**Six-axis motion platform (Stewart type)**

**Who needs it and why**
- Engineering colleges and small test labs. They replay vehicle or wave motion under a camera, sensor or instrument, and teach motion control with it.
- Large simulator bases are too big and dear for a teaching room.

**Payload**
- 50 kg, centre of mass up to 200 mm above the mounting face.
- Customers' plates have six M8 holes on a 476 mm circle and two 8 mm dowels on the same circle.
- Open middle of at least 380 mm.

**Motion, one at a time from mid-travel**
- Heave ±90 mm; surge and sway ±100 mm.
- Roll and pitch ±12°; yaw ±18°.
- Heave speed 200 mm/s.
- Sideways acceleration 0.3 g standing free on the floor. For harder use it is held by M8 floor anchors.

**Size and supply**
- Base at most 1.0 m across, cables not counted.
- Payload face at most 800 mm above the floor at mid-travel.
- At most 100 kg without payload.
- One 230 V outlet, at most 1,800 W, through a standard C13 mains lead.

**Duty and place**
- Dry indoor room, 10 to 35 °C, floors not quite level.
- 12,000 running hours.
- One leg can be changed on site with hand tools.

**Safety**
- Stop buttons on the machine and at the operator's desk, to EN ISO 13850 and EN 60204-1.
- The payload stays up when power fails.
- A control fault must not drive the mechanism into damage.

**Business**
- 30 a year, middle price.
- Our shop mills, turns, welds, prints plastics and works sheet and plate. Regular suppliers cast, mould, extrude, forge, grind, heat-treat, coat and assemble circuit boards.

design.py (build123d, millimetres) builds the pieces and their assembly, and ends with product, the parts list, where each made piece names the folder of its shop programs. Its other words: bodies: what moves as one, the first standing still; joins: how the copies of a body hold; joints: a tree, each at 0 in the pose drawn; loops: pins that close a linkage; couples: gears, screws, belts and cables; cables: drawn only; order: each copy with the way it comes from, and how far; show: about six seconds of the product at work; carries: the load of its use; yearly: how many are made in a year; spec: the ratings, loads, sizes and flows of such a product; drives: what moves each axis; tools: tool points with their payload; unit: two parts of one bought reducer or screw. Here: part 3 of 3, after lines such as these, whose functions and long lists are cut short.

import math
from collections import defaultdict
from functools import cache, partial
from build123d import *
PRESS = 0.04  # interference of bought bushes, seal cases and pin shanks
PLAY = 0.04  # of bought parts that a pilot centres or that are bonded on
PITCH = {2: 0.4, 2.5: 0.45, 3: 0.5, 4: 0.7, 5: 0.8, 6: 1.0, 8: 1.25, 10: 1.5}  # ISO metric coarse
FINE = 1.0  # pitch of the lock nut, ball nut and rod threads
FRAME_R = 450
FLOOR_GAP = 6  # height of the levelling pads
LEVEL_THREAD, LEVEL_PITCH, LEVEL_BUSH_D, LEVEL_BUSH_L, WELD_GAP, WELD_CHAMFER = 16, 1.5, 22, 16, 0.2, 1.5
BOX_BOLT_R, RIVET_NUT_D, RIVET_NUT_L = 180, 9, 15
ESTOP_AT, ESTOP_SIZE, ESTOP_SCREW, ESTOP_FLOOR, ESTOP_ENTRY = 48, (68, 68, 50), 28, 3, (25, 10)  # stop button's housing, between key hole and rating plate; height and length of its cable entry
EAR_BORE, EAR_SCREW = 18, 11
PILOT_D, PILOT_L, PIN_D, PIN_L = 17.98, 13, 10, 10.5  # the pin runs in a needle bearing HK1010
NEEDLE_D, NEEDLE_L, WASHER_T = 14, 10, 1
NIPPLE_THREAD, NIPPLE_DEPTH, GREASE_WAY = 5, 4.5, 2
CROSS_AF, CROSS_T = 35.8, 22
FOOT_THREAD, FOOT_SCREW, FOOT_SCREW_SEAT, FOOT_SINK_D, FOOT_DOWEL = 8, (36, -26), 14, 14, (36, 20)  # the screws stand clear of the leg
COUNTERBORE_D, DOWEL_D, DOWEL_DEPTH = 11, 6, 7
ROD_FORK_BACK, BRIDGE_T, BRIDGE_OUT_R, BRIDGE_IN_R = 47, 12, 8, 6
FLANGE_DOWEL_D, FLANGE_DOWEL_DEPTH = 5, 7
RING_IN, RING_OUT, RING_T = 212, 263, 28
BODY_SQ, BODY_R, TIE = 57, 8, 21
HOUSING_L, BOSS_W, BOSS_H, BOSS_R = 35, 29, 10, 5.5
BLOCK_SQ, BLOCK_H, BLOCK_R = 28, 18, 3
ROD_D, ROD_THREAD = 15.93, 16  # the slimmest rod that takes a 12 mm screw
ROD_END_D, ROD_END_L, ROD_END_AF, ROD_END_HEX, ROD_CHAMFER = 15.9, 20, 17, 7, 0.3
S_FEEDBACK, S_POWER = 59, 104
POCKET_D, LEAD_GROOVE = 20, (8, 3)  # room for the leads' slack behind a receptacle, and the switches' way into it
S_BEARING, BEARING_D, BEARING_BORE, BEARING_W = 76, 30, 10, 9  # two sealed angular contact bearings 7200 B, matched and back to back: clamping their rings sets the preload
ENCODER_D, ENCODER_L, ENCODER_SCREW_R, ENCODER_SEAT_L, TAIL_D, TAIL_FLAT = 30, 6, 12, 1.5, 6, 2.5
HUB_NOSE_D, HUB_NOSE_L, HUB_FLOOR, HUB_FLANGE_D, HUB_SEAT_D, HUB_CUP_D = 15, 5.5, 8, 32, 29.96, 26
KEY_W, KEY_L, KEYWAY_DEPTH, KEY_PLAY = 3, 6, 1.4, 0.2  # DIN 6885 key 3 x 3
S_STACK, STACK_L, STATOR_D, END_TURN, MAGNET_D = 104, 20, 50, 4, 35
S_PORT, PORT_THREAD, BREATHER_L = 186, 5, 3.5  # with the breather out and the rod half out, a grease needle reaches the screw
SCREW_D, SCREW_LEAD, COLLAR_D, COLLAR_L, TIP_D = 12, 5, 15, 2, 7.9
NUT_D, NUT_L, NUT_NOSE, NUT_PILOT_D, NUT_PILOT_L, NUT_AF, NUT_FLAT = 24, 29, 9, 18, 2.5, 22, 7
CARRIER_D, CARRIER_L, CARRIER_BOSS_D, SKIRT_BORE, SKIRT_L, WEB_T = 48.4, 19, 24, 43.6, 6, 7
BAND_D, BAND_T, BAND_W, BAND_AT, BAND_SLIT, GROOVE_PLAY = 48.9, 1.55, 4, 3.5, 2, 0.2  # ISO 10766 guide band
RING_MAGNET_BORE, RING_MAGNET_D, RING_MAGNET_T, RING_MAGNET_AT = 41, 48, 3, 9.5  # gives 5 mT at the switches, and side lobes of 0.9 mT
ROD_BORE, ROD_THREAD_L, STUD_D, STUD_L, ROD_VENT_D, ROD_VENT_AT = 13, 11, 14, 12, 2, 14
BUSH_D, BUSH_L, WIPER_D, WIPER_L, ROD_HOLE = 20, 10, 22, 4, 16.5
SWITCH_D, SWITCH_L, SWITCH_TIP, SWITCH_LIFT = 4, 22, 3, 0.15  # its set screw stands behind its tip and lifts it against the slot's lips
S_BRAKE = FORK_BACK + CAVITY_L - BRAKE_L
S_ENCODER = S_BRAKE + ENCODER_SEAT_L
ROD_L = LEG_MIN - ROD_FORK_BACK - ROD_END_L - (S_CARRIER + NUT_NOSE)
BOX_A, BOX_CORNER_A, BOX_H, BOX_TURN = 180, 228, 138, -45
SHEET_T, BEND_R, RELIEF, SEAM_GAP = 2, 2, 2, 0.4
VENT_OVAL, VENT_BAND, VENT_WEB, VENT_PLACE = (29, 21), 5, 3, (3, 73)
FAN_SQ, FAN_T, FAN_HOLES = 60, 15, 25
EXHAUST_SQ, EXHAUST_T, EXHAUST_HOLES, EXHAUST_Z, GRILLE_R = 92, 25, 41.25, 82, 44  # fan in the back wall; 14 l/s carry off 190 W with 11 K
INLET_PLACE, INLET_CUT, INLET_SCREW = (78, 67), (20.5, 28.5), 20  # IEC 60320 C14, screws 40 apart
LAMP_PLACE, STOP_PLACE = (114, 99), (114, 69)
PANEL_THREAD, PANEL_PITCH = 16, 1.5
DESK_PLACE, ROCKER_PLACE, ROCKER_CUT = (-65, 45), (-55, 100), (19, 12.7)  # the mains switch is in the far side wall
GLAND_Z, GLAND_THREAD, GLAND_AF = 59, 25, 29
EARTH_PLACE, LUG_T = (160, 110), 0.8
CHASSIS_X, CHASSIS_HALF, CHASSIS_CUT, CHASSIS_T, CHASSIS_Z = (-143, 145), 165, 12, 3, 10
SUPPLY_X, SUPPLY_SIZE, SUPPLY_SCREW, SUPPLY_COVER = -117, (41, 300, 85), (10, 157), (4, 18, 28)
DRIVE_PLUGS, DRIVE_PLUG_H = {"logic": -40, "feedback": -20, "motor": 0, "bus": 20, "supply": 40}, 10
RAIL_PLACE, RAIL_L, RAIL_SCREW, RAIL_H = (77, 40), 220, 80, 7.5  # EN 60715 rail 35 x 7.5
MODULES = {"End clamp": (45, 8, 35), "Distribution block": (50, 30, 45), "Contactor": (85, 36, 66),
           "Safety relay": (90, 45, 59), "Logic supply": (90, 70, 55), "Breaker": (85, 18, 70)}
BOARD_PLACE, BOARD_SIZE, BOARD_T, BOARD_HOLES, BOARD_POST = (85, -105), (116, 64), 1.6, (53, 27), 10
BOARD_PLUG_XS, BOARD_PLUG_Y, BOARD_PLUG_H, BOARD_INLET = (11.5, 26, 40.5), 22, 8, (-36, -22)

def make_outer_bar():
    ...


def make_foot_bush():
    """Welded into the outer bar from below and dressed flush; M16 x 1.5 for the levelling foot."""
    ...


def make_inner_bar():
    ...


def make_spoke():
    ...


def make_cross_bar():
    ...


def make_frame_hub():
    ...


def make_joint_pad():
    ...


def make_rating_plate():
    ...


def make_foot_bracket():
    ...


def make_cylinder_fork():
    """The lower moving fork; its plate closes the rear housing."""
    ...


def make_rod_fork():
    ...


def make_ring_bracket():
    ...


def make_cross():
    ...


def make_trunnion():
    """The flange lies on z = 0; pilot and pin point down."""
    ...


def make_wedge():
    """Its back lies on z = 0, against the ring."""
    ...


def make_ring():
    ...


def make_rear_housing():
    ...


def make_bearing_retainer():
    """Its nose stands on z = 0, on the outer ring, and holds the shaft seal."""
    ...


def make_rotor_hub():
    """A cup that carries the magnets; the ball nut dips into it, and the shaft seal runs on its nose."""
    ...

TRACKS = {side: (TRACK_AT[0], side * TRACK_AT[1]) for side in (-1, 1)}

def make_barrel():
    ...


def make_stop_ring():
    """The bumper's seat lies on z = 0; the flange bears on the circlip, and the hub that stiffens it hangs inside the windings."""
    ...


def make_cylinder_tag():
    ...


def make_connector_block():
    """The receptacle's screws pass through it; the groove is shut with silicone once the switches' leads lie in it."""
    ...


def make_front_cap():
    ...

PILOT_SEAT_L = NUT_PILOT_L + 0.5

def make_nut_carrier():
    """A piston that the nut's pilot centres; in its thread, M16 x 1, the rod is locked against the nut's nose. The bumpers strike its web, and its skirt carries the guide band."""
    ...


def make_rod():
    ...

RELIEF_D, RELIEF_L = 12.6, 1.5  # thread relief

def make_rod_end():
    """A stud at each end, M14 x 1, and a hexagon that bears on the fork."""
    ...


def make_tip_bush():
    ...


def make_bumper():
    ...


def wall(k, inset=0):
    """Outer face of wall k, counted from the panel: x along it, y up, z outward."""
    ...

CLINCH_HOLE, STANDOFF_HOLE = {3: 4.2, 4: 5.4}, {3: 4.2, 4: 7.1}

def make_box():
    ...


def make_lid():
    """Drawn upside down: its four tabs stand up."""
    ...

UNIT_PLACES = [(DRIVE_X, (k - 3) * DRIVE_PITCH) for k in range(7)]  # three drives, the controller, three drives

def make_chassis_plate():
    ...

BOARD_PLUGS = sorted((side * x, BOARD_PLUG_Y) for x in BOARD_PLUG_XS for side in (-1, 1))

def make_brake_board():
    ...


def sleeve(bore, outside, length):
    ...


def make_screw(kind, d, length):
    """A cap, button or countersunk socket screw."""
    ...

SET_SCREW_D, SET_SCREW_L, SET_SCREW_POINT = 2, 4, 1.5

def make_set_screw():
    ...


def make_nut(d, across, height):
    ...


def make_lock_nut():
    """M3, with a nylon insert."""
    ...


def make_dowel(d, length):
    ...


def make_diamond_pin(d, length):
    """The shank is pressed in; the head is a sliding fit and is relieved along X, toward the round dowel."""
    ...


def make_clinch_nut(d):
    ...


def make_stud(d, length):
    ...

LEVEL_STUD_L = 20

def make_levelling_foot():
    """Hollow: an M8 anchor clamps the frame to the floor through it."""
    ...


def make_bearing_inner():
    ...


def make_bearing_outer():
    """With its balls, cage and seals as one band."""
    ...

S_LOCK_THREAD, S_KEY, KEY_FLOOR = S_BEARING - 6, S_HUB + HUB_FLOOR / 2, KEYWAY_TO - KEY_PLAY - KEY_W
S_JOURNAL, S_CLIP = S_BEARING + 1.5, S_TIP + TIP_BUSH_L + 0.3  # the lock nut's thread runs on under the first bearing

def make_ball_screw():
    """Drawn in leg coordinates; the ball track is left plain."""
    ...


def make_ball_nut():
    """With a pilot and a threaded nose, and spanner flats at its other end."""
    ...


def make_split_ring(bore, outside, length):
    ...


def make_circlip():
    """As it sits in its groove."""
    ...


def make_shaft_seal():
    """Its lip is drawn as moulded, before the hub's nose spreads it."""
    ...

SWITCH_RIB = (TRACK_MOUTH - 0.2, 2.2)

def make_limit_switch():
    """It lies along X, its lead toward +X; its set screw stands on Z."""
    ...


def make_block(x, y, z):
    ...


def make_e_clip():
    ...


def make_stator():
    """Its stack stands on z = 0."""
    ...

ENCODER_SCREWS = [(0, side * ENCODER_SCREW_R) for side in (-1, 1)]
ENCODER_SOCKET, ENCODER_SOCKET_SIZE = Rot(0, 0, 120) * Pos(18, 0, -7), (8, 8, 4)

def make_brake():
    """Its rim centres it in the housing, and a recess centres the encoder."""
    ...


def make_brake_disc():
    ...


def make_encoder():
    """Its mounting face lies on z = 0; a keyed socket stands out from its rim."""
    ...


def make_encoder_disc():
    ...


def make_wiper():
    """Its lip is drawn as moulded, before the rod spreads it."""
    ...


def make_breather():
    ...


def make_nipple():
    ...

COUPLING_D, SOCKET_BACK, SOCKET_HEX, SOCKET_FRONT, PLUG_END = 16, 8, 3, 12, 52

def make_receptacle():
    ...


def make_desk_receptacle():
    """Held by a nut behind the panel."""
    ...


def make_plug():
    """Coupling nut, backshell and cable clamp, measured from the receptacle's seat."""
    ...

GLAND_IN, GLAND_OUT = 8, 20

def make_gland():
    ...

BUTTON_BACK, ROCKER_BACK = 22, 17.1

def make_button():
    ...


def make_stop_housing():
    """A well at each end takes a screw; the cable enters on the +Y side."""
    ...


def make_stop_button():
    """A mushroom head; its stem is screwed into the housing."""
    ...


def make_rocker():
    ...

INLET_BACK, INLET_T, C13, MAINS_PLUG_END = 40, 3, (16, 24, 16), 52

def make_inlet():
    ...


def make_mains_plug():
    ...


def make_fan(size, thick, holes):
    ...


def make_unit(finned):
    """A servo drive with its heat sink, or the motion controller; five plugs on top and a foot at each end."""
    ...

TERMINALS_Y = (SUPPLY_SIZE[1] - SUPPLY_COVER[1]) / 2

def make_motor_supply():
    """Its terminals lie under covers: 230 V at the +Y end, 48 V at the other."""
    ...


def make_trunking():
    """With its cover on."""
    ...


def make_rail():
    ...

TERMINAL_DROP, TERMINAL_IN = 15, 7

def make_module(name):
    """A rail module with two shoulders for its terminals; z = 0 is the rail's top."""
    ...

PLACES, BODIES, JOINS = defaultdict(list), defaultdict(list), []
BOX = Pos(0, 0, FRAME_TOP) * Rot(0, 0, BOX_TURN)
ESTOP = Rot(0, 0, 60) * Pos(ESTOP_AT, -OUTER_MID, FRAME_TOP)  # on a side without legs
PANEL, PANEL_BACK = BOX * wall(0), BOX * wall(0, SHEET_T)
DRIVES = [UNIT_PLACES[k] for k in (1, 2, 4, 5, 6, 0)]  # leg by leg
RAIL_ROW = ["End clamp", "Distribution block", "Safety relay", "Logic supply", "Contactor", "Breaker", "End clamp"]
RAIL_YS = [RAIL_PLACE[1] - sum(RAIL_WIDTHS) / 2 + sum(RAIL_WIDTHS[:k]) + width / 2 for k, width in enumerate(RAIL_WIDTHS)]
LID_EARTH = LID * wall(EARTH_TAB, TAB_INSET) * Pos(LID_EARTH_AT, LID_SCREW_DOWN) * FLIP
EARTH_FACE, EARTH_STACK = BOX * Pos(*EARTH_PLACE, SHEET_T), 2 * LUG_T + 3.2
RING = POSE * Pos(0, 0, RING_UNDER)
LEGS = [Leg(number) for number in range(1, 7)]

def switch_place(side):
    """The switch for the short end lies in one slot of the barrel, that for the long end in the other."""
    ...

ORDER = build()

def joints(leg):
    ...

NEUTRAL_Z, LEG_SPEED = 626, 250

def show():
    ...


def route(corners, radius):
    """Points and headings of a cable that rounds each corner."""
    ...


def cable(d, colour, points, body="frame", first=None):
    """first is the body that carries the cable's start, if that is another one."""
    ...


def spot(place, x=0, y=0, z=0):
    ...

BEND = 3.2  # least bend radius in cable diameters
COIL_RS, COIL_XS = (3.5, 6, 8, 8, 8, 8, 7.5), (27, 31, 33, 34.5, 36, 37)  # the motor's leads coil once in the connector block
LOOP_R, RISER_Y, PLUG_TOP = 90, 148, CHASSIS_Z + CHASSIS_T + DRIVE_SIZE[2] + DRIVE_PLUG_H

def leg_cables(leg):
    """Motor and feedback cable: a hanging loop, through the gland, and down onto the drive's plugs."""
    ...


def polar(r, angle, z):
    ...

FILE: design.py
def cylinder_leads(leg):
    """Motor and limit switches to the upper receptacle, brake and encoder to the lower one, each with slack to be wired outside."""
    power, feedback = BODY_SQ / 2 + BLOCK_H - SOCKET_BACK, BODY_SQ / 2 + BOSS_H - SOCKET_BACK
    leads = []
    for angle, turns, colour in ((200, 0.9, "red"), (270, 1, "white"), (340, 1.1, "black")):
        coil = [polar(r, angle + 360 * turns * k / 6, x) for k, (r, x) in enumerate(zip(COIL_RS, (*COIL_XS, power)))]
        start = (math.sqrt((STATOR_D / 2 - 2)**2 - coil[0][0]**2), coil[0][0], S_POWER + coil[0][1])
        leads.append((1.6, colour, [start, *[(x, y, S_POWER + s) for y, s, x in coil]]))
    for side in TRACKS:
        x, y, s = (switch_place(side) * Pos(SWITCH_L - SWITCH_TIP, 0)).position
        out = (BODY_SQ + LEAD_GROOVE[1]) / 2
        leads.append((2, "grey", [(x, y, s), (x, y, S_POWER + 21), (out, y, S_POWER + 13), (out, y, S_POWER), (out, side * 1.5, S_POWER), (power, side * 1.5, S_POWER)]))
    mouth, socket = ENCODER_SOCKET_SIZE[1] / 2, Pos(0, 0, S_ENCODER) * ENCODER_SOCKET
    s = socket.position.Z
    leads.append((2.5, "grey", [(feedback, -2, s + 2), (20, -2, s + 2), *[polar(20.5, angle, s) for angle in range(-45, -200, -45)], spot(socket, y=mouth + 6), spot(socket, y=mouth)]))
    for r, y, colour in ((18, 1, "red"), (20.5, 3.5, "black")):
        leads.append((1.2, colour, [polar(r, 95, S_BRAKE), polar(r, 95, s + 0.5), polar(r + 1, 50, s + 0.5), (r + 1, y, s + 2), (feedback, y, s + 2)]))
    return [cable(d, colour, route([spot(leg.cylinder, *at) for at in corners], BEND * d), f"cylinder {leg.n}") for d, colour, corners in leads]


def jumper(d, colour, start, end, height):
    """A wire in the box between two terminals, each given by its corners from the terminal outward."""
    corners = [*start, (*start[-1][:2], height), (*end[-1][:2], height), *reversed(end)]
    corners = [at for at, before in zip(corners, [None, *corners]) if before is None or math.dist(at, before) > 0.5]
    return cable(d, colour, route([spot(BOX, *at) for at in corners], BEND * d))


def terminal(name, side, offset=0, across=0):
    x, _, z = MODULES[name]
    return [(RAIL_PLACE[0] + side * (x / 2 - TERMINAL_IN) + across, RAIL_YS[RAIL_ROW.index(name)] + offset, CHASSIS_Z + CHASSIS_T + RAIL_H + z - TERMINAL_DROP)]


def behind(place, depth, offset=0, stub=9, k=0):
    """A terminal at the back of something in wall k."""
    return [tuple(spot(wall(k), place[0] + offset, place[1], -depth - more)) for more in (0, stub)]


def lug(face, heading):
    """A wire leaves the rim of an earth lug."""
    return [tuple((BOX.inverse() * face * Rot(0, 0, heading) * Pos(r, 0, LUG_T / 2)).position) for r in (6, 16)]


def box_wires():
    """Mains keeps to the +Y side and stays low; all other wires pass it at 8 mm or more."""
    deck, cover = CHASSIS_Z + CHASSIS_T, SUPPLY_X + SUPPLY_SIZE[0] / 2 + SUPPLY_COVER[0]
    supply = lambda side, y, z, x: [(at, side * TERMINALS_Y + y, deck + z) for at in (cover, x)]
    plug = lambda at, name, offset=0: [(at[0] + DRIVE_PLUGS[name] + offset, at[1], PLUG_TOP)]
    board = lambda at: [(BOARD_PLACE[0] + at[0], BOARD_PLACE[1] + at[1], CHASSIS_Z + BOARD_POST + BOARD_T + BOARD_PLUG_H)]
    coil = lambda offset: [(RAIL_PLACE[0] + offset, RAIL_YS[RAIL_ROW.index("Contactor")] - 14, deck + RAIL_H + MODULES["Contactor"][2])]
    inlet, rocker = lambda offset: behind(INLET_PLACE, INLET_BACK, offset), lambda offset: behind(ROCKER_PLACE, ROCKER_BACK, offset, k=2)
    block, relay, logic, contactor, breaker = (partial(terminal, name) for name in RAIL_ROW[1:-1])
    fan = [(BOX_A - SHEET_T - FAN_T / 2, VENT_PLACE[0], VENT_PLACE[1] + FAN_SQ / 2)]
    exhaust = [(SHEET_T + EXHAUST_T / 2 - BOX_A, -EXHAUST_SQ / 2 - more, EXHAUST_Z) for more in (0, 9)]
    live, neutral, earth, upper_lug, controller = (2.5, "brown"), (2.5, "blue"), (2.5, "#7fae2b"), EARTH_FACE * Pos(0, 0, EARTH_STACK), UNIT_PLACES[3]
    wires = [(*live, inlet(7), rocker(-2), 100), (*live, rocker(2), breaker(-1, 5), 100), (*neutral, inlet(-7), breaker(-1, -5), 96),
             (*live, breaker(1, 2, -3), contactor(1, 8, -3), 85), (*neutral, breaker(1, -4, 3), contactor(1, 0, 3), 85),
             (*live, contactor(1, 4, -3), logic(1, 30, -5), 81), (*neutral, contactor(1, -4, 3), logic(1, 24, 3), 81),
             (*live, contactor(-1), supply(1, -4, 5, 29), 86), (*neutral, contactor(-1, 10), supply(1, 0, 10, 29), 82),
             (*earth, inlet(0), lug(EARTH_FACE, 270), 90),
             (5, "red", [*supply(-1, -4, 10, 21), (21, -54, deck + 10)], block(-1, -10), 70), (5, "black", [*supply(-1, 4, 18, 21), (21, -68, deck + 18)], block(1, -11), 72),
             (2.5, "black", logic(1, -31, 5), block(1, 13, 3), 84),
             (3, "grey", relay(-1, 6), plug(controller, "feedback"), 103), (3, "violet", behind(DESK_PLACE, SOCKET_BACK, -5, 22), plug(controller, "motor"), 119)]
    pairs = [(logic(-1, -30), plug(controller, "supply"), 101), (logic(1, -24, -4), relay(1, 19, -4), 74), (logic(1, -17), fan, 116), (logic(-1, -24), exhaust, 116),
             (relay(-1, 18), coil(-6), 93), (relay(-1, 12), coil(0), 98), (relay(-1, -18), board(BOARD_INLET), 90), (behind(LAMP_PLACE, BUTTON_BACK, 0, 6), relay(1, 13), 120)]
    for k in (0, 1):  # both channels of the frame's stop button
        pairs.append((behind(STOP_PLACE, SOCKET_BACK, 8 * k - 4, 23), relay(1, 5 * k + 2), 126 + 4 * k))
    for k in (0, 1, 2):  # both channels of the desk's stop button, and its reset
        pairs.append((behind(DESK_PLACE, SOCKET_BACK, 3.5 * k - 1, 22), relay(1, 5 * k - 18), 84 + 4 * k))
    beside = lambda end, by: [(x + by * (len(end) == 1), y + by, z) for x, y, z in end]
    wires += [(1.6, colour, beside(start, by), beside(end, by), height + by) for start, end, height in pairs for by, colour in ((-1, "red"), (1, "black"))]
    for k, (at, socket) in enumerate(zip(sorted(DRIVES), BOARD_PLUGS)):
        wires += [(6, "black", block(-1 if k < 3 else 1, k % 3 * 6.5 - 4), plug(at, "supply"), 113), (3, "grey", board(socket), plug(at, "bus", 6), 104 + k % 2 * 3)]
    wires += [(3, "violet", plug(a, "bus", -6), plug(b, "bus"), 103) for a, b in zip(UNIT_PLACES, UNIT_PLACES[1:])]
    for offset, row in ((-10, UNIT_PLACES[2::-1]), (0, UNIT_PLACES[4:])):  # 24 V and both torque-off channels, to three drives each
        starts = [relay(-1, offset), *[plug(at, "logic", -4) for at in row]]
        wires += [(4, "yellow", start, plug(at, "logic", 4), 106 if k else 110) for k, (start, at) in enumerate(zip(starts, row))]
    to_supply, to_lid, to_block, on_lid = lug(upper_lug, 90), lug(upper_lug, 135), lug(upper_lug, 240), lug(LID_EARTH * Pos(0, 0, SHEET_T), 270)
    low, on_block = deck + 5, block(1, 8, 5)[0]
    earths = [[*to_supply, (150, 156, low), (45, 156, low), *reversed(supply(1, 4, 5, 25))],
              [*to_lid, (*to_lid[1][:2], 35), (90, 165, 35), (90, 165, 95), (*on_lid[1][:2], 95), on_lid[0]],  # its slack lets the lid be lifted and unplugged
              [*to_block, (*to_block[1][:2], 30), (135, -40, 30), (135, -40, 62), (*on_block[:2], 62), on_block]]
    return [*[jumper(*wire) for wire in wires], *[cable(*earth, route([spot(BOX, *at) for at in corners], BEND * earth[0])) for corners in earths]]


def panel_leads():
    """The lead of the frame's stop button, the mains lead, and the lead to the operator's desk: its computer, its latching mushroom stop and the only reset."""
    mains, desk = PANEL * Pos(*INLET_PLACE, INLET_T + MAINS_PLUG_END), PANEL * Pos(*DESK_PLACE, PLUG_END)
    stop, entry = PANEL * Pos(*STOP_PLACE, PLUG_END), ESTOP * Pos(0, ESTOP_SIZE[1] / 2 + ESTOP_ENTRY[1], ESTOP_ENTRY[0])
    return [cable(5, "black", route([spot(stop), spot(stop, z=16), spot(entry, y=16), spot(entry)], BEND * 5)),
            cable(7, "black", route([spot(mains), spot(mains, z=25), (215, -205, 54), (160, -385, 48), (70, -470, 3.5), (-24, -620, 3.5)], 2 * LOOP_R)),
            cable(5, "#4a4a4c", route([spot(desk), spot(desk, z=16), (152, -300, 42), (162, -405, 40), (112, -475, 2.5), (30, -610, 2.5)], 2 * LOOP_R))]


# 230 V 8 A, cores of 1 mm2: 10 A inlet with filter, mains switch in the live core, C10 breaker; from there the logic supply, and through the contactor the motor supply.
# Earth: from the inlet to a stud in the box, and from there to the motor supply, the lid and the common 0 V of both supplies; the frame through its screws, each cylinder through its motor cable.
# 48 V 33 A from the motor supply, 6 mm2: distribution block with six 10 A fuses for 58 V DC, and 2 x 1 mm2 to each leg's drive (6 A, held to 12.5 A at peak).
#   All six at 720 N and 250 mm/s take 28 A. Peak force brings a leg to speed in 6 ms; what that asks beyond 33 A, 2.6 J, comes from the drives' capacitors, which give 4.6 J down to 40 V.
#   The supply's soft start charges these capacitors, so no contact closes on them.
#   Motor cable of each leg, screened: three phases and earth of 0.75 mm2, and in a screen of their own 24 V, 0 V and the signals of both limit switches, to the drive's motor plug.
#   Feedback cable of each leg: encoder (5 V from the drive) and brake, to the drive's feedback plug.
# 24 V 3.8 A from the logic supply: controller (0.2 A), both fans (0.3 A) and the safety relay (0.2 A), which passes it on
#   unswitched to each drive's logic plug (6 x 0.15 A, for logic, encoder and limit switches, which stay alive in a stop),
#   and switched to the contactor's coil (0.1 A), the ready lamp and the brake board (6 x 0.21 A).
#   Each drive commands one channel of the brake board and passes its output on to the brake.
# Stop, category 1: either stop button opens two channels of the safety relay. The drives ramp down, and after 0.2 s the relay takes both torque-off channels from every drive,
#   and drops the contactor and all brakes. It resets only from the desk, outside the ring's reach, and only if the contactor's mirror contact has closed.
# Pose guard: the motion controller works out the pivot angles and refuses a pose beyond them. Apart from it, the safety relay only adds and compares what the six drives send:
#   it trips if one of the sums of GUARD_SUMS passes its limit, now or at the present speeds 80 ms ahead, if a leg runs faster than 280 mm/s, or if a limit switch closes.
#   Within these sums the lower pivots swing 21 degrees at most and the upper ones 32, no pose is singular, and the payload's weight asks 300 N of a leg.
# Stop, category 0: a trip of the guard has no delay. The torque is off after 12 ms and the brakes hold after 30 ms. With 50 kg and all drives running away at peak force,
#   the ring then stands with the lower pivots within 25 degrees of their 30, the upper ones within 36 of their 40, and 370 N of a brake's 1000 N on a leg.
# Signals: CAN from the controller through the six drives and to the safety relay, RS485 from the controller to the desk's socket.
CABLES = [*[lead for leg in LEGS for lead in (*leg_cables(leg), *cylinder_leads(leg))], *box_wires(), *panel_leads()]


def thread(male, d, pitch, start, end, x=0, y=0):
    return {"male": male, "d": d, "pitch": pitch, "from": [x, y, start], "to": [x, y, end]}


def made(folder, material, finish, **more):
    return {"folder": folder, "material": material, "finish": finish, **more}


def bought(name, grams, finish, material="steel", **more):
    return {"bought": name, "grams": grams, "finish": finish, "material": material, **more}


if __name__ == "__main__":
    assembly = Compound(children=[
        *[at * make_frame_hub() for at in PLACES["Frame hub"]],  # Frame hub
        *[at * make_spoke() for at in PLACES["Spoke"]],  # Spoke
        *[at * make_cross_bar() for at in PLACES["Cross bar"]],  # Cross bar
        *[at * make_inner_bar() for at in PLACES["Inner bar"]],  # Inner bar
        *[at * make_outer_bar() for at in PLACES["Outer bar"]],  # Outer bar
        *[at * make_foot_bush() for at in PLACES["Foot bush"]],  # Foot bush
        *[at * make_joint_pad() for at in PLACES["Joint pad"]],  # Joint pad
        *[at * make_rating_plate() for at in PLACES["Rating plate"]],  # Rating plate
        *[at * make_levelling_foot() for at in PLACES["Levelling foot"]],  # Levelling foot
        *[at * make_foot_bracket() for at in PLACES["Foot bracket"]],  # Foot bracket
        *[at * make_screw("cap", FOOT_THREAD, 25) for at in PLACES["Foot screw, thread lock"]],  # Foot screw, thread lock
        *[at * make_dowel(DOWEL_D, 14) for at in PLACES["Dowel"]],  # Dowel
        *[at * make_diamond_pin(DOWEL_D, 14) for at in PLACES["Diamond pin"]],  # Diamond pin
        *[at * make_cross() for at in PLACES["Lower cross"]],  # Lower cross
        *[at * make_cross() for at in PLACES["Upper cross"]],  # Upper cross
        *[at * sleeve(PIN_D + 0.03, NEEDLE_D, NEEDLE_L) for at in PLACES["Needle bearing"]],  # Needle bearing
        *[at * make_nipple() for at in PLACES["Grease nipple"]],  # Grease nipple
        *[at * sleeve(PIN_D + 0.1, EAR_BORE - 0.2, WASHER_T) for at in PLACES["Thrust washer"]],  # Thrust washer
        *[at * make_trunnion() for at in PLACES["Lower trunnion"]],  # Lower trunnion
        *[at * make_trunnion() for at in PLACES["Upper trunnion"]],  # Upper trunnion
        *[at * make_screw("cap", 4, 10) for at in PLACES["Trunnion screw, thread lock"]],  # Trunnion screw, thread lock
        *[at * make_cylinder_fork() for at in PLACES["Cylinder fork"]],  # Cylinder fork
        *[at * make_breather() for at in PLACES["Breather"]],  # Breather
        *[at * make_screw("cap", 4, 50) for at in PLACES["Tie screw, thread lock"]],  # Tie screw, thread lock
        *[at * make_rear_housing() for at in PLACES["Rear housing"]],  # Rear housing
        *[at * make_bearing_outer() for at in PLACES["Bearing outer ring"]],  # Bearing outer ring
        *[at * make_bearing_inner() for at in PLACES["Bearing inner ring"]],  # Bearing inner ring
        *[at * make_bearing_retainer() for at in PLACES["Bearing retainer"]],  # Bearing retainer
        *[at * make_shaft_seal() for at in PLACES["Shaft seal"]],  # Shaft seal
        *[at * make_screw("countersunk", 3, 10) for at in PLACES["Retainer screw, thread lock"]],  # Retainer screw, thread lock
        *[at * make_nut(BEARING_BORE, 16, 5) for at in PLACES["Lock nut, thread lock"]],  # Lock nut, thread lock
        *[at * make_brake() for at in PLACES["Brake"]],  # Brake
        *[at * make_brake_disc() for at in PLACES["Brake disc"]],  # Brake disc
        *[at * make_screw("cap", 3, 22) for at in PLACES["Brake screw, thread lock"]],  # Brake screw, thread lock
        *[at * make_encoder() for at in PLACES["Encoder"]],  # Encoder
        *[at * make_encoder_disc() for at in PLACES["Encoder disc"]],  # Encoder disc
        *[at * make_screw("cap", 2.5, 10) for at in PLACES["Encoder screw, thread lock"]],  # Encoder screw, thread lock
        *[at * make_stator() for at in PLACES["Motor stator"]],  # Motor stator
        *[at * sleeve(HUB_SEAT_D + PLAY, MAGNET_D, STACK_L) for at in PLACES["Motor rotor"]],  # Motor rotor
        *[at * make_rotor_hub() for at in PLACES["Rotor hub"]],  # Rotor hub
        *[at * make_block(KEY_W, KEY_W, KEY_L) for at in PLACES["Key"]],  # Key
        *[at * make_ball_screw() for at in PLACES["Ball screw"]],  # Ball screw
        *[at * make_ball_nut() for at in PLACES["Ball nut"]],  # Ball nut
        *[at * make_tip_bush() for at in PLACES["Tip bush"]],  # Tip bush
        *[at * make_e_clip() for at in PLACES["Tip clip"]],  # Tip clip
        *[at * make_nut_carrier() for at in PLACES["Nut carrier"]],  # Nut carrier
        *[at * make_split_ring(BAND_D - 2 * BAND_T, BAND_D, BAND_W) for at in PLACES["Guide band"]],  # Guide band
        *[at * make_split_ring(RING_MAGNET_BORE, RING_MAGNET_D, RING_MAGNET_T) for at in PLACES["Ring magnet"]],  # Ring magnet
        *[at * make_limit_switch() for at in PLACES["Limit switch"]],  # Limit switch
        *[at * make_set_screw() for at in PLACES["Switch screw"]],  # Switch screw
        *[at * make_bumper() for at in PLACES["Bumper"]],  # Bumper
        *[at * make_stop_ring() for at in PLACES["Stop ring"]],  # Stop ring
        *[at * make_circlip() for at in PLACES["Circlip"]],  # Circlip
        *[at * make_barrel() for at in PLACES["Barrel"]],  # Barrel
        *[at * make_cylinder_tag() for at in PLACES["Cylinder tag"]],  # Cylinder tag
        *[at * make_connector_block() for at in PLACES["Connector block"]],  # Connector block
        *[at * make_screw("cap", 3, 25) for at in PLACES["Block screw, thread lock"]],  # Block screw, thread lock
        *[at * make_receptacle() for at in PLACES["Power receptacle"]],  # Power receptacle
        *[at * make_receptacle() for at in PLACES["Signal receptacle"]],  # Signal receptacle
        *[at * make_screw("cap", 3, 8) for at in PLACES["Receptacle screw, thread lock"]],  # Receptacle screw, thread lock
        *[at * make_plug() for at in PLACES["Power plug"]],  # Power plug
        *[at * make_plug() for at in PLACES["Signal plug"]],  # Signal plug
        *[at * make_front_cap() for at in PLACES["Front cap"]],  # Front cap
        *[at * make_screw("cap", 4, 16) for at in PLACES["Cap screw, thread lock"]],  # Cap screw, thread lock
        *[at * sleeve(ROD_THREAD, BUSH_D + PRESS, BUSH_L) for at in PLACES["Rod bush"]],  # Rod bush
        *[at * make_wiper() for at in PLACES["Rod wiper"]],  # Rod wiper
        *[at * make_rod() for at in PLACES["Rod"]],  # Rod
        *[at * make_rod_end() for at in PLACES["Rod end"]],  # Rod end
        *[at * make_rod_fork() for at in PLACES["Rod fork"]],  # Rod fork
        *[at * make_ring_bracket() for at in PLACES["Ring bracket"]],  # Ring bracket
        *[at * make_screw("cap", 5, 16) for at in PLACES["Bracket screw, thread lock"]],  # Bracket screw, thread lock
        *[at * make_dowel(FLANGE_DOWEL_D, 12) for at in PLACES["Bracket dowel"]],  # Bracket dowel
        *[at * make_diamond_pin(FLANGE_DOWEL_D, 12) for at in PLACES["Bracket diamond pin"]],  # Bracket diamond pin

        *[at * make_wedge() for at in PLACES["Wedge"]],  # Wedge
        *[at * make_screw("cap", 6, 20) for at in PLACES["Wedge screw, thread lock"]],  # Wedge screw, thread lock
        *[at * make_ring() for at in PLACES["Ring"]],  # Ring
        *[at * make_box() for at in PLACES["Box"]],  # Box
        *[at * make_lid() for at in PLACES["Lid"]],  # Lid
        *[at * make_screw("button", 6, 16) for at in PLACES["Frame screw"]],  # Frame screw
        *[at * sleeve(6.4, 14, WASHER_T) for at in PLACES["Frame washer"]],  # Frame washer
        *[at * sleeve(6, RIVET_NUT_D, RIVET_NUT_L) for at in PLACES["Rivet nut"]],  # Rivet nut
        *[at * make_screw("button", 4, 8) for at in PLACES["Lid screw, thread lock"]],  # Lid screw, thread lock
        *[at * make_screw("button", 4, 8) for at in PLACES["Box screw, thread lock"]],  # Box screw, thread lock
        *[at * make_screw("button", 3, 8) for at in PLACES["Panel screw, thread lock"]],  # Panel screw, thread lock
        *[at * make_clinch_nut(4) for at in PLACES["Clinch nut M4"]],  # Clinch nut M4
        *[at * make_clinch_nut(3) for at in PLACES["Clinch nut M3"]],  # Clinch nut M3
        *[at * sleeve(4, STANDOFF_HOLE[4], CHASSIS_Z) for at in PLACES["Chassis standoff"]],  # Chassis standoff
        *[at * sleeve(3, STANDOFF_HOLE[3], BOARD_POST) for at in PLACES["Board standoff"]],  # Board standoff
        *[at * make_chassis_plate() for at in PLACES["Chassis plate"]],  # Chassis plate
        *[at * make_motor_supply() for at in PLACES["Motor supply"]],  # Motor supply
        *[at * make_trunking() for at in PLACES["Trunking"]],  # Trunking
        *[at * make_unit(True) for at in PLACES["Servo drive"]],  # Servo drive
        *[at * make_unit(False) for at in PLACES["Motion controller"]],  # Motion controller
        *[at * make_brake_board() for at in PLACES["Brake board"]],  # Brake board
        *[at * make_rail() for at in PLACES["Rail"]],  # Rail
        *[at * make_module("End clamp") for at in PLACES["End clamp"]],  # End clamp
        *[at * make_module("Distribution block") for at in PLACES["Distribution block"]],  # Distribution block
        *[at * make_module("Contactor") for at in PLACES["Contactor"]],  # Contactor
        *[at * make_module("Safety relay") for at in PLACES["Safety relay"]],  # Safety relay
        *[at * make_module("Logic supply") for at in PLACES["Logic supply"]],  # Logic supply
        *[at * make_module("Breaker") for at in PLACES["Breaker"]],  # Breaker
        *[at * make_fan(FAN_SQ, FAN_T, FAN_HOLES) for at in PLACES["Fan"]],  # Fan
        *[at * make_fan(EXHAUST_SQ, EXHAUST_T, EXHAUST_HOLES) for at in PLACES["Exhaust fan"]],  # Exhaust fan
        *[at * make_stud(3, 25) for at in PLACES["Fan stud"]],  # Fan stud
        *[at * make_stud(3, 35) for at in PLACES["Exhaust stud"]],  # Exhaust stud
        *[at * make_lock_nut() for at in PLACES["Fan nut"]],  # Fan nut
        *[at * make_stud(4, 16) for at in PLACES["Earth stud"]],  # Earth stud
        *[at * sleeve(4.3, 12, LUG_T) for at in PLACES["Earth lug"]],  # Earth lug
        *[at * sleeve(4.3, 8, LUG_T) for at in PLACES["Earth washer"]],  # Earth washer
        *[at * make_nut(4, 7, 3.2) for at in PLACES["Earth nut"]],  # Earth nut
        *[at * make_inlet() for at in PLACES["Mains inlet"]],  # Mains inlet
        *[at * make_mains_plug() for at in PLACES["Mains plug"]],  # Mains plug
        *[at * make_rocker() for at in PLACES["Mains switch"]],  # Mains switch
        *[at * make_desk_receptacle() for at in PLACES["Desk receptacle"]],  # Desk receptacle
        *[at * make_button() for at in PLACES["Ready lamp"]],  # Ready lamp
        *[at * make_stop_button() for at in PLACES["Stop button"]],  # Stop button
        *[at * make_stop_housing() for at in PLACES["Stop housing"]],  # Stop housing
        *[at * make_desk_receptacle() for at in PLACES["Stop receptacle"]],  # Stop receptacle
        *[at * make_plug() for at in PLACES["Stop plug"]],  # Stop plug
        *[at * make_nut(PANEL_THREAD, 19, 4) for at in PLACES["Panel nut"]],  # Panel nut
        *[at * make_gland() for at in PLACES["Cable gland"]],  # Cable gland
        *[at * make_nut(GLAND_THREAD, GLAND_AF, 5) for at in PLACES["Gland nut"]],  # Gland nut
    ])

FRAME_PAINT, BOX_PAINT, BLACK, BARREL_COLOUR, OLIVE = "#cfd8cb paint", "#eef0f3 paint", "#1c1c1f anodised", "#575163 anodised", "#4a4935 paint"
ALUMINIUM, S235, ROD_STEEL = "aluminium 6061-T6", "mild steel S235", "alloy steel 42CrMo4"
MOTOR = "frameless brushless servo motor 50 x 20 with a rotor of 35, 48 V 200 W, 0.64 N m, 1.9 N m peak, 3000 rpm"
BALL_SCREW = "ground ball screw 12 x 5 with nut, Ca 5 kN, C0a 8.6 kN, not preloaded; ends, nose and spanner flats machined"
SCREW_BEARING = "sealed angular contact ball bearing 7200 B 2RS, 10 x 30 x 9, universally matched, light preload"
BRAKE = "spring-applied brake 24 V 5 W, 0.8 N m, with pilot for an encoder"
ENCODER = "absolute multi-turn encoder kit, 17 bit, 5 V, SIL 2"
STOP_STATION = "emergency stop to EN ISO 13850, latching red mushroom head 40, pulled to release, on a yellow housing 68 x 68 x 50, two break contacts that are forced open"
RECEPTACLE_THREAD = [thread(True, COUPLING_D, FINE, SOCKET_HEX, SOCKET_FRONT)]
COUPLING_THREAD = [thread(False, COUPLING_D, FINE, 4, SOCKET_FRONT)]
BUTTON_THREAD = [thread(True, PANEL_THREAD, PANEL_PITCH, 0, -12)]

product = {
    "name": "Six-axis Stewart motion platform",
    "yearly": 30,
    "pieces": {
        "Frame hub": made("frame_hub", S235, FRAME_PAINT),
        "Spoke": made("spoke", S235, FRAME_PAINT),
        "Cross bar": made("cross_bar", S235, FRAME_PAINT),
        "Inner bar": made("inner_bar", S235, FRAME_PAINT),
        "Outer bar": made("outer_bar", S235, FRAME_PAINT),
        "Foot bush": made("foot_bush", S235, FRAME_PAINT, threads=[thread(False, LEVEL_THREAD, LEVEL_PITCH, 0, LEVEL_BUSH_L)]),
        "Joint pad": made("joint_pad", S235, FRAME_PAINT),
        "Rating plate": made("rating_plate", "aluminium 5052-H32", "#2c313b anodised"),
        "Foot bracket": made("foot_bracket", ROD_STEEL, "blackened steel"),  # from stock bought quenched and tempered
        "Lower cross": made("cross", "steel C45", "blackened steel"),
        "Upper cross": made("cross", "steel C45", "steel"),
        "Lower trunnion": made("trunnion", "case-hardening steel 16MnCr5", "blackened steel"),
        "Upper trunnion": made("trunnion", "case-hardening steel 16MnCr5", "steel"),
        "Cylinder fork": made("cylinder_fork", ALUMINIUM, BLACK),
        "Rear housing": made("rear_housing", ALUMINIUM, BLACK),
        "Bearing retainer": made("bearing_retainer", "steel C45", "blackened steel"),
        "Rotor hub": made("rotor_hub", "steel C45", "steel"),
        "Tip bush": made("tip_bush", "acetal (POM)", "white plastic"),
        "Nut carrier": made("nut_carrier", ALUMINIUM, "aluminium", threads=[thread(False, ROD_THREAD, FINE, PILOT_SEAT_L, CARRIER_L)]),
        "Bumper": made("bumper", "TPU", "#b5482a plastic"),  # 92 Shore A
        "Stop ring": made("stop_ring", "steel C45", "blackened steel"),
        "Barrel": made("barrel", "aluminium 6063-T6", BARREL_COLOUR),
        "Cylinder tag": made("cylinder_tag", "aluminium 5052-H32", "#a9aba2 anodised"),
        "Connector block": made("connector_block", ALUMINIUM, "#26242f anodised"),
        "Front cap": made("front_cap", ALUMINIUM, BLACK),
        "Rod": made("rod", ROD_STEEL, "chrome", threads=[thread(True, ROD_THREAD, FINE, 0, ROD_THREAD_L), thread(False, STUD_D, FINE, ROD_L, ROD_L - STUD_L - 2)]),
        "Rod end": made("rod_end", ROD_STEEL, "nickel", threads=[thread(True, STUD_D, FINE, side * (ROD_END_L / 2 + RELIEF_L), side * (ROD_END_L / 2 + STUD_L)) for side in (-1, 1)]),
        "Rod fork": made("rod_fork", ALUMINIUM, "aluminium", threads=[thread(False, STUD_D, FINE, -ROD_FORK_BACK, BRIDGE_T - ROD_FORK_BACK)]),
        "Ring bracket": made("ring_bracket", "aluminium 7075-T6", "aluminium"),
        "Wedge": made("wedge", ALUMINIUM, "#8b9390 anodised"),
        "Ring": made("ring", ALUMINIUM, "#d9dbe0 anodised"),
        "Box": made("box", "steel DC01", BOX_PAINT),
        "Lid": made("lid", "steel DC01", BOX_PAINT),
        "Chassis plate": made("chassis_plate", "aluminium 5052-H32", "aluminium"),
        "Brake board": made("brake_board", "FR4", "green plastic"),
        "Levelling foot": bought("hollow levelling foot M16 x 1.5 x 20 with hex socket and locking patch, bore 9 for a floor anchor, pad 38 with rubber sole", 55, "blackened steel",
                                 threads=[thread(True, LEVEL_THREAD, LEVEL_PITCH, FLOOR_GAP - 1, FLOOR_GAP + LEVEL_STUD_L)]),
        "Rivet nut": bought("blind rivet nut M6, knurled, flush head", 4, "zinc steel", threads=[thread(False, 6, PITCH[6], 0, RIVET_NUT_L)]),
        "Frame washer": bought("toothed contact washer M6, 14 across", 0.9, "zinc steel"),
        "Needle bearing": bought("drawn cup needle bearing HK1010, 10 x 14 x 10", 4, "steel"),
        "Grease nipple": bought("flush grease nipple M5", 1, "zinc steel", threads=[thread(True, NIPPLE_THREAD, PITCH[NIPPLE_THREAD], 0, 1.5 - NIPPLE_DEPTH)]),
        "Thrust washer": bought("polymer thrust washer 10 x 18 x 1", 0.3, "dark grey plastic", "PA6"),
        "Guide band": bought("piston guide band 4 x 1.55 for a 49 bore, carbon-filled PTFE", 1.8, "dark grey plastic", "PTFE", flexible=True),
        "Circlip": bought("internal circlip DIN 472 50 x 2", 7.3, "blackened steel", "spring steel", flexible=True),
        "Diamond pin": bought("diamond locating pin 6 x 14, hardened", 2.4, "steel"),
        "Bracket diamond pin": bought("diamond locating pin 5 x 12, hardened", 1.4, "steel"),
        "Breather": bought("sintered breather M5", 2, "blackened steel", threads=[thread(True, PORT_THREAD, PITCH[PORT_THREAD], 0, -BREATHER_L)]),
        "Shaft seal": bought("rotary shaft seal G 15 x 21 x 3", 1.3, "black rubber", "rubber NBR"),
        "Bearing outer ring": bought(SCREW_BEARING, 25, "steel"),
        "Bearing inner ring": bought(SCREW_BEARING, 7, "steel"),
        "Brake": bought(BRAKE, 130, "blackened steel", threads=[thread(False, 2.5, PITCH[2.5], ENCODER_SEAT_L, ENCODER_SEAT_L + 5.5, x, y) for x, y in ENCODER_SCREWS]),
        "Brake disc": bought(BRAKE, 12, "steel"),
        "Encoder": bought(ENCODER, 8, "black plastic", "PBT-GF30"),
        "Encoder disc": bought(ENCODER, 2, "aluminium", "aluminium"),
        "Motor stator": bought(MOTOR, 160, "copper"),
        "Motor rotor": bought(MOTOR, 38, "steel"),
        "Key": bought("parallel key DIN 6885 B 3 x 3 x 6", 0.4, "steel"),
        "Ball screw": bought(BALL_SCREW, 225, "steel", threads=[thread(True, BEARING_BORE, FINE, S_LOCK_THREAD, S_JOURNAL)]),
        "Ball nut": bought(BALL_SCREW, 78, "steel", threads=[thread(True, ROD_THREAD, FINE, NUT_L + NUT_PILOT_L, NUT_L + NUT_NOSE)]),
        "Ring magnet": bought("split piston magnet 48 x 41 x 3, rubber-bonded ferrite, magnetised axially, Br 0.24 T", 5, "black rubber", "rubber NBR"),
        "Limit switch": bought("magnetic cylinder switch for a 4 mm C-slot, 24 V, 1.5 mT, with lead", 2, "black plastic", "PBT-GF30",
                               threads=[thread(False, SET_SCREW_D, PITCH[SET_SCREW_D], -SWITCH_D / 2, SWITCH_RIB[1])]),
        "Rod bush": bought("sintered bronze bush 16 x 20 x 10", 8, "bronze", "bronze"),
        "Rod wiper": bought("rod wiper 16 x 22 x 4, steel cased", 3, "black rubber", "rubber NBR"),
        "Power receptacle": bought("keyed circular receptacle with square flange, crimp contacts, 4 poles of 20 A and 4 of 3 A", 18, OLIVE, "aluminium", threads=RECEPTACLE_THREAD),
        "Signal receptacle": bought("keyed circular receptacle with square flange, crimp contacts, 12 poles of 3 A", 18, OLIVE, "aluminium", threads=RECEPTACLE_THREAD),
        "Desk receptacle": bought("keyed circular receptacle, 12 poles of 3 A, M16 x 1.5", 15, OLIVE, "aluminium", threads=[thread(True, PANEL_THREAD, PANEL_PITCH, 0, -SOCKET_BACK), *RECEPTACLE_THREAD]),
        "Power plug": bought("keyed circular plug, 4 poles of 20 A and 4 of 3 A, with cable clamp", 35, OLIVE, "aluminium", threads=COUPLING_THREAD),
        "Signal plug": bought("keyed circular plug, 12 poles of 3 A, with cable clamp", 35, OLIVE, "aluminium", threads=COUPLING_THREAD),
        "Motor supply": bought("enclosed power supply 230 V to 48 V 33 A, 1600 W, with soft start and terminal covers", 1900, "aluminium", "aluminium"),
        "Trunking": bought("self-adhesive trunking 16 x 16, 108 long", 9, "white plastic", "PVC"),
        "Servo drive": bought("servo drive 48 V, 6 A, 18 A peak, 2200 uF, 24 V logic feed, two-channel safe torque off, CANopen Safety, with braking resistor", 300, "#2a2d33 paint", "aluminium"),
        "Motion controller": bought("six-axis motion controller 24 V 5 W, CANopen and RS485", 250, "#3b5f8a paint", "aluminium"),
        "Rail": bought("DIN rail 35 x 7.5, 220 long", 75, "zinc steel"),
        "End clamp": bought("DIN rail end clamp", 10, "grey plastic", "PA6 V0"),
        "Distribution block": bought("DIN rail distribution block, 2 poles, 40 A, with six 10 A blade fuses for 58 V DC", 70, "#3c6fb5 plastic", "PA6 V0"),
        "Contactor": bought("DIN rail contactor, 2 poles, 230 V 25 A, with mirror contact, coil 24 V with suppressor", 220, "dark grey plastic", "PA6 V0"),
        "Safety relay": bought("programmable two-channel safety controller 24 V, cycle 4 ms, with instant and delayed contacts of 6 A; adds and compares six safe positions and speeds from CANopen Safety", 240, "#e0b81e plastic", "PA6 V0"),
        "Logic supply": bought("DIN rail power supply 230 V to 24 V 3.8 A, 92 W", 270, "dark grey plastic", "PC V0"),
        "Breaker": bought("circuit breaker, 1 pole and neutral, 230 V C10", 120, "white plastic", "PA6 V0"),
        "Fan": bought("fan 60 x 15, 24 V 2 W", 35, "#6f7277 plastic", "PBT-GF30 V0"),
        "Exhaust fan": bought("fan 92 x 25, 24 V 4 W", 100, "black plastic", "PBT-GF30 V0"),
        "Earth lug": bought("earth ring terminal M4", 0.6, "brass", "brass"),
        "Earth washer": bought("toothed lock washer DIN 6798 A 4.3", 0.2, "zinc steel"),
        "Mains inlet": bought("IEC C14 inlet with filter, 250 V 10 A", 55, "black plastic", "PA6 V0"),
        "Mains plug": bought("IEC C13 plug of the mains lead, 250 V 10 A", 30, "black plastic", "PVC"),
        "Mains switch": {"bought": "SWITCH rocker"},  # 250 V 10 A
        "Ready lamp": bought("LED indicator 16 mm, 24 V", 10, "#b4b8b6 plastic", "PC", threads=BUTTON_THREAD),
        "Stop button": bought(STOP_STATION, 40, "#c4161c plastic", "PA6", threads=[thread(True, 22, 1.5, 0, -20)]),
        "Stop housing": bought(STOP_STATION, 110, "#f2c500 plastic", "PC", threads=[thread(False, 22, 1.5, ESTOP_SIZE[2], ESTOP_SIZE[2] - 22)]),
        "Stop receptacle": bought("keyed circular receptacle, 4 poles of 3 A, M16 x 1.5", 15, OLIVE, "aluminium", threads=[thread(True, PANEL_THREAD, PANEL_PITCH, 0, -SOCKET_BACK), *RECEPTACLE_THREAD]),
        "Stop plug": bought("keyed circular plug, 4 poles of 3 A, with cable clamp", 35, OLIVE, "aluminium", threads=COUPLING_THREAD),
        "Panel nut": bought("panel nut M16 x 1.5", 4, "brass", "brass", threads=[thread(False, PANEL_THREAD, PANEL_PITCH, 0, 4)]),
        "Cable gland": bought("cable gland M25 x 1.5 with insert for an 8 mm and a 6 mm cable", 16, "black plastic", "PA6", threads=[thread(True, GLAND_THREAD, 1.5, 0, -GLAND_IN)]),
        "Gland nut": bought("gland lock nut M25 x 1.5", 3, "black plastic", "PA6", threads=[thread(False, GLAND_THREAD, 1.5, 0, 5)]),
        "Trunnion screw, thread lock": {"bought": "ISO4762 M4x10", "finish": "blackened steel"},
        "Tie screw, thread lock": {"bought": "ISO4762 M4x50", "finish": "blackened steel"},
        "Cap screw, thread lock": {"bought": "ISO4762 M4x16", "finish": "stainless steel"},
        "Foot screw, thread lock": {"bought": "ISO4762 M8x25", "finish": "blackened steel"},
        "Wedge screw, thread lock": {"bought": "ISO4762 M6x20"},
        "Frame screw": {"bought": "ISO7380 M6x16"},
        "Lid screw, thread lock": {"bought": "ISO7380 M4x8", "finish": BOX_PAINT},
        "Bracket screw, thread lock": {"bought": "ISO4762 M5x16", "finish": "blackened steel"},
        "Block screw, thread lock": {"bought": "ISO4762 M3x25", "finish": "blackened steel"},
        "Receptacle screw, thread lock": {"bought": "ISO4762 M3x8", "finish": "blackened steel"},
        "Switch screw": {"bought": "ISO4026 M2x4", "finish": "blackened steel"},
        "Brake screw, thread lock": {"bought": "ISO4762 M3x22"},
        "Encoder screw, thread lock": {"bought": "ISO4762 M2.5x10"},
        "Retainer screw, thread lock": {"bought": "ISO10642 M3x10"},
        "Box screw, thread lock": {"bought": "ISO7380 M4x8", "finish": "zinc steel"},
        "Panel screw, thread lock": {"bought": "ISO7380 M3x8", "finish": "blackened steel"},
        "Lock nut, thread lock": {"bought": "ISO4035 M10x1"},
        "Tip clip": {"bought": "DIN6799 5"},
        "Dowel": {"bought": "ISO2338 6x14"},
        "Bracket dowel": {"bought": "ISO2338 5x12"},
        "Clinch nut M4": {"bought": "CLINCH M4"},
        "Clinch nut M3": {"bought": "CLINCH M3"},
        "Chassis standoff": {"bought": "STANDOFF M4x10"},
        "Board standoff": {"bought": "STANDOFF M3x10"},
        "Fan stud": {"bought": "STUD M3x25", "finish": BOX_PAINT},
        "Exhaust stud": {"bought": "STUD M3x35", "finish": BOX_PAINT},
        "Fan nut": {"bought": "ISO10511 M3"},
        "Earth stud": {"bought": "STUD M4x16"},
        "Earth nut": {"bought": "ISO4032 M4"},
    },
    "bodies": BODIES,
    "joins": JOINS,
    # the pivots and the swivel have no stops, and not every mix of six strokes is a pose that they allow: the pose guard bounds the differences between the legs, and stops them inside every pivot's range
    "joints": [joint for leg in LEGS for joint in joints(leg)],
    # the other five legs close on the ring, each through the two trunnions of its bracket, and swing there as far as leg 1 does
    "loops": [{"between": [f"upper cross {leg.n}", "ring"], "at": leg.b + leg.p * side * (CROSS_AF - NEEDLE_L) / 2, "axis": leg.p} for leg in LEGS[1:] for side in (-1, 1)],
    "couples": [{"follows": f"motor {n}", "drive": f"leg {n}.slide", "ratio": -360 / SCREW_LEAD, "between": [f"Ball screw-{n}", f"Ball nut-{n}"], "unit": True} for n in range(1, 7)],
    # 0.64 N m on a 5 mm lead at 90 per cent give 720 N; 3000 rpm give 250 mm/s; the drive limits the peak to spare the screw
    "drives": [{"joint": f"leg {n}.slide", "by": [f"Motor stator-{n}", f"Motor rotor-{n}"], "rated": 720, "peak": 1500, "speed": LEG_SPEED, "brake": True} for n in range(1, 7)],
    # on its feet alone it may sway its payload with 0.4 g, to which the controller holds it; beyond that it is anchored through the six feet
    "tools": [{"on": "Ring-1", "at": (RING * Pos(0, 0, RING_T)).position, "payload_kg": 50}],
    "carries": [{"on": ["Ring-1"], "newtons": 490}],
    "cables": CABLES,
    "order": ORDER,
    "show": show(),
    "spec": {"grams": 85000, "size": [2 * FRAME_R, None, None], "volts": 230, "watts": 1800},
}
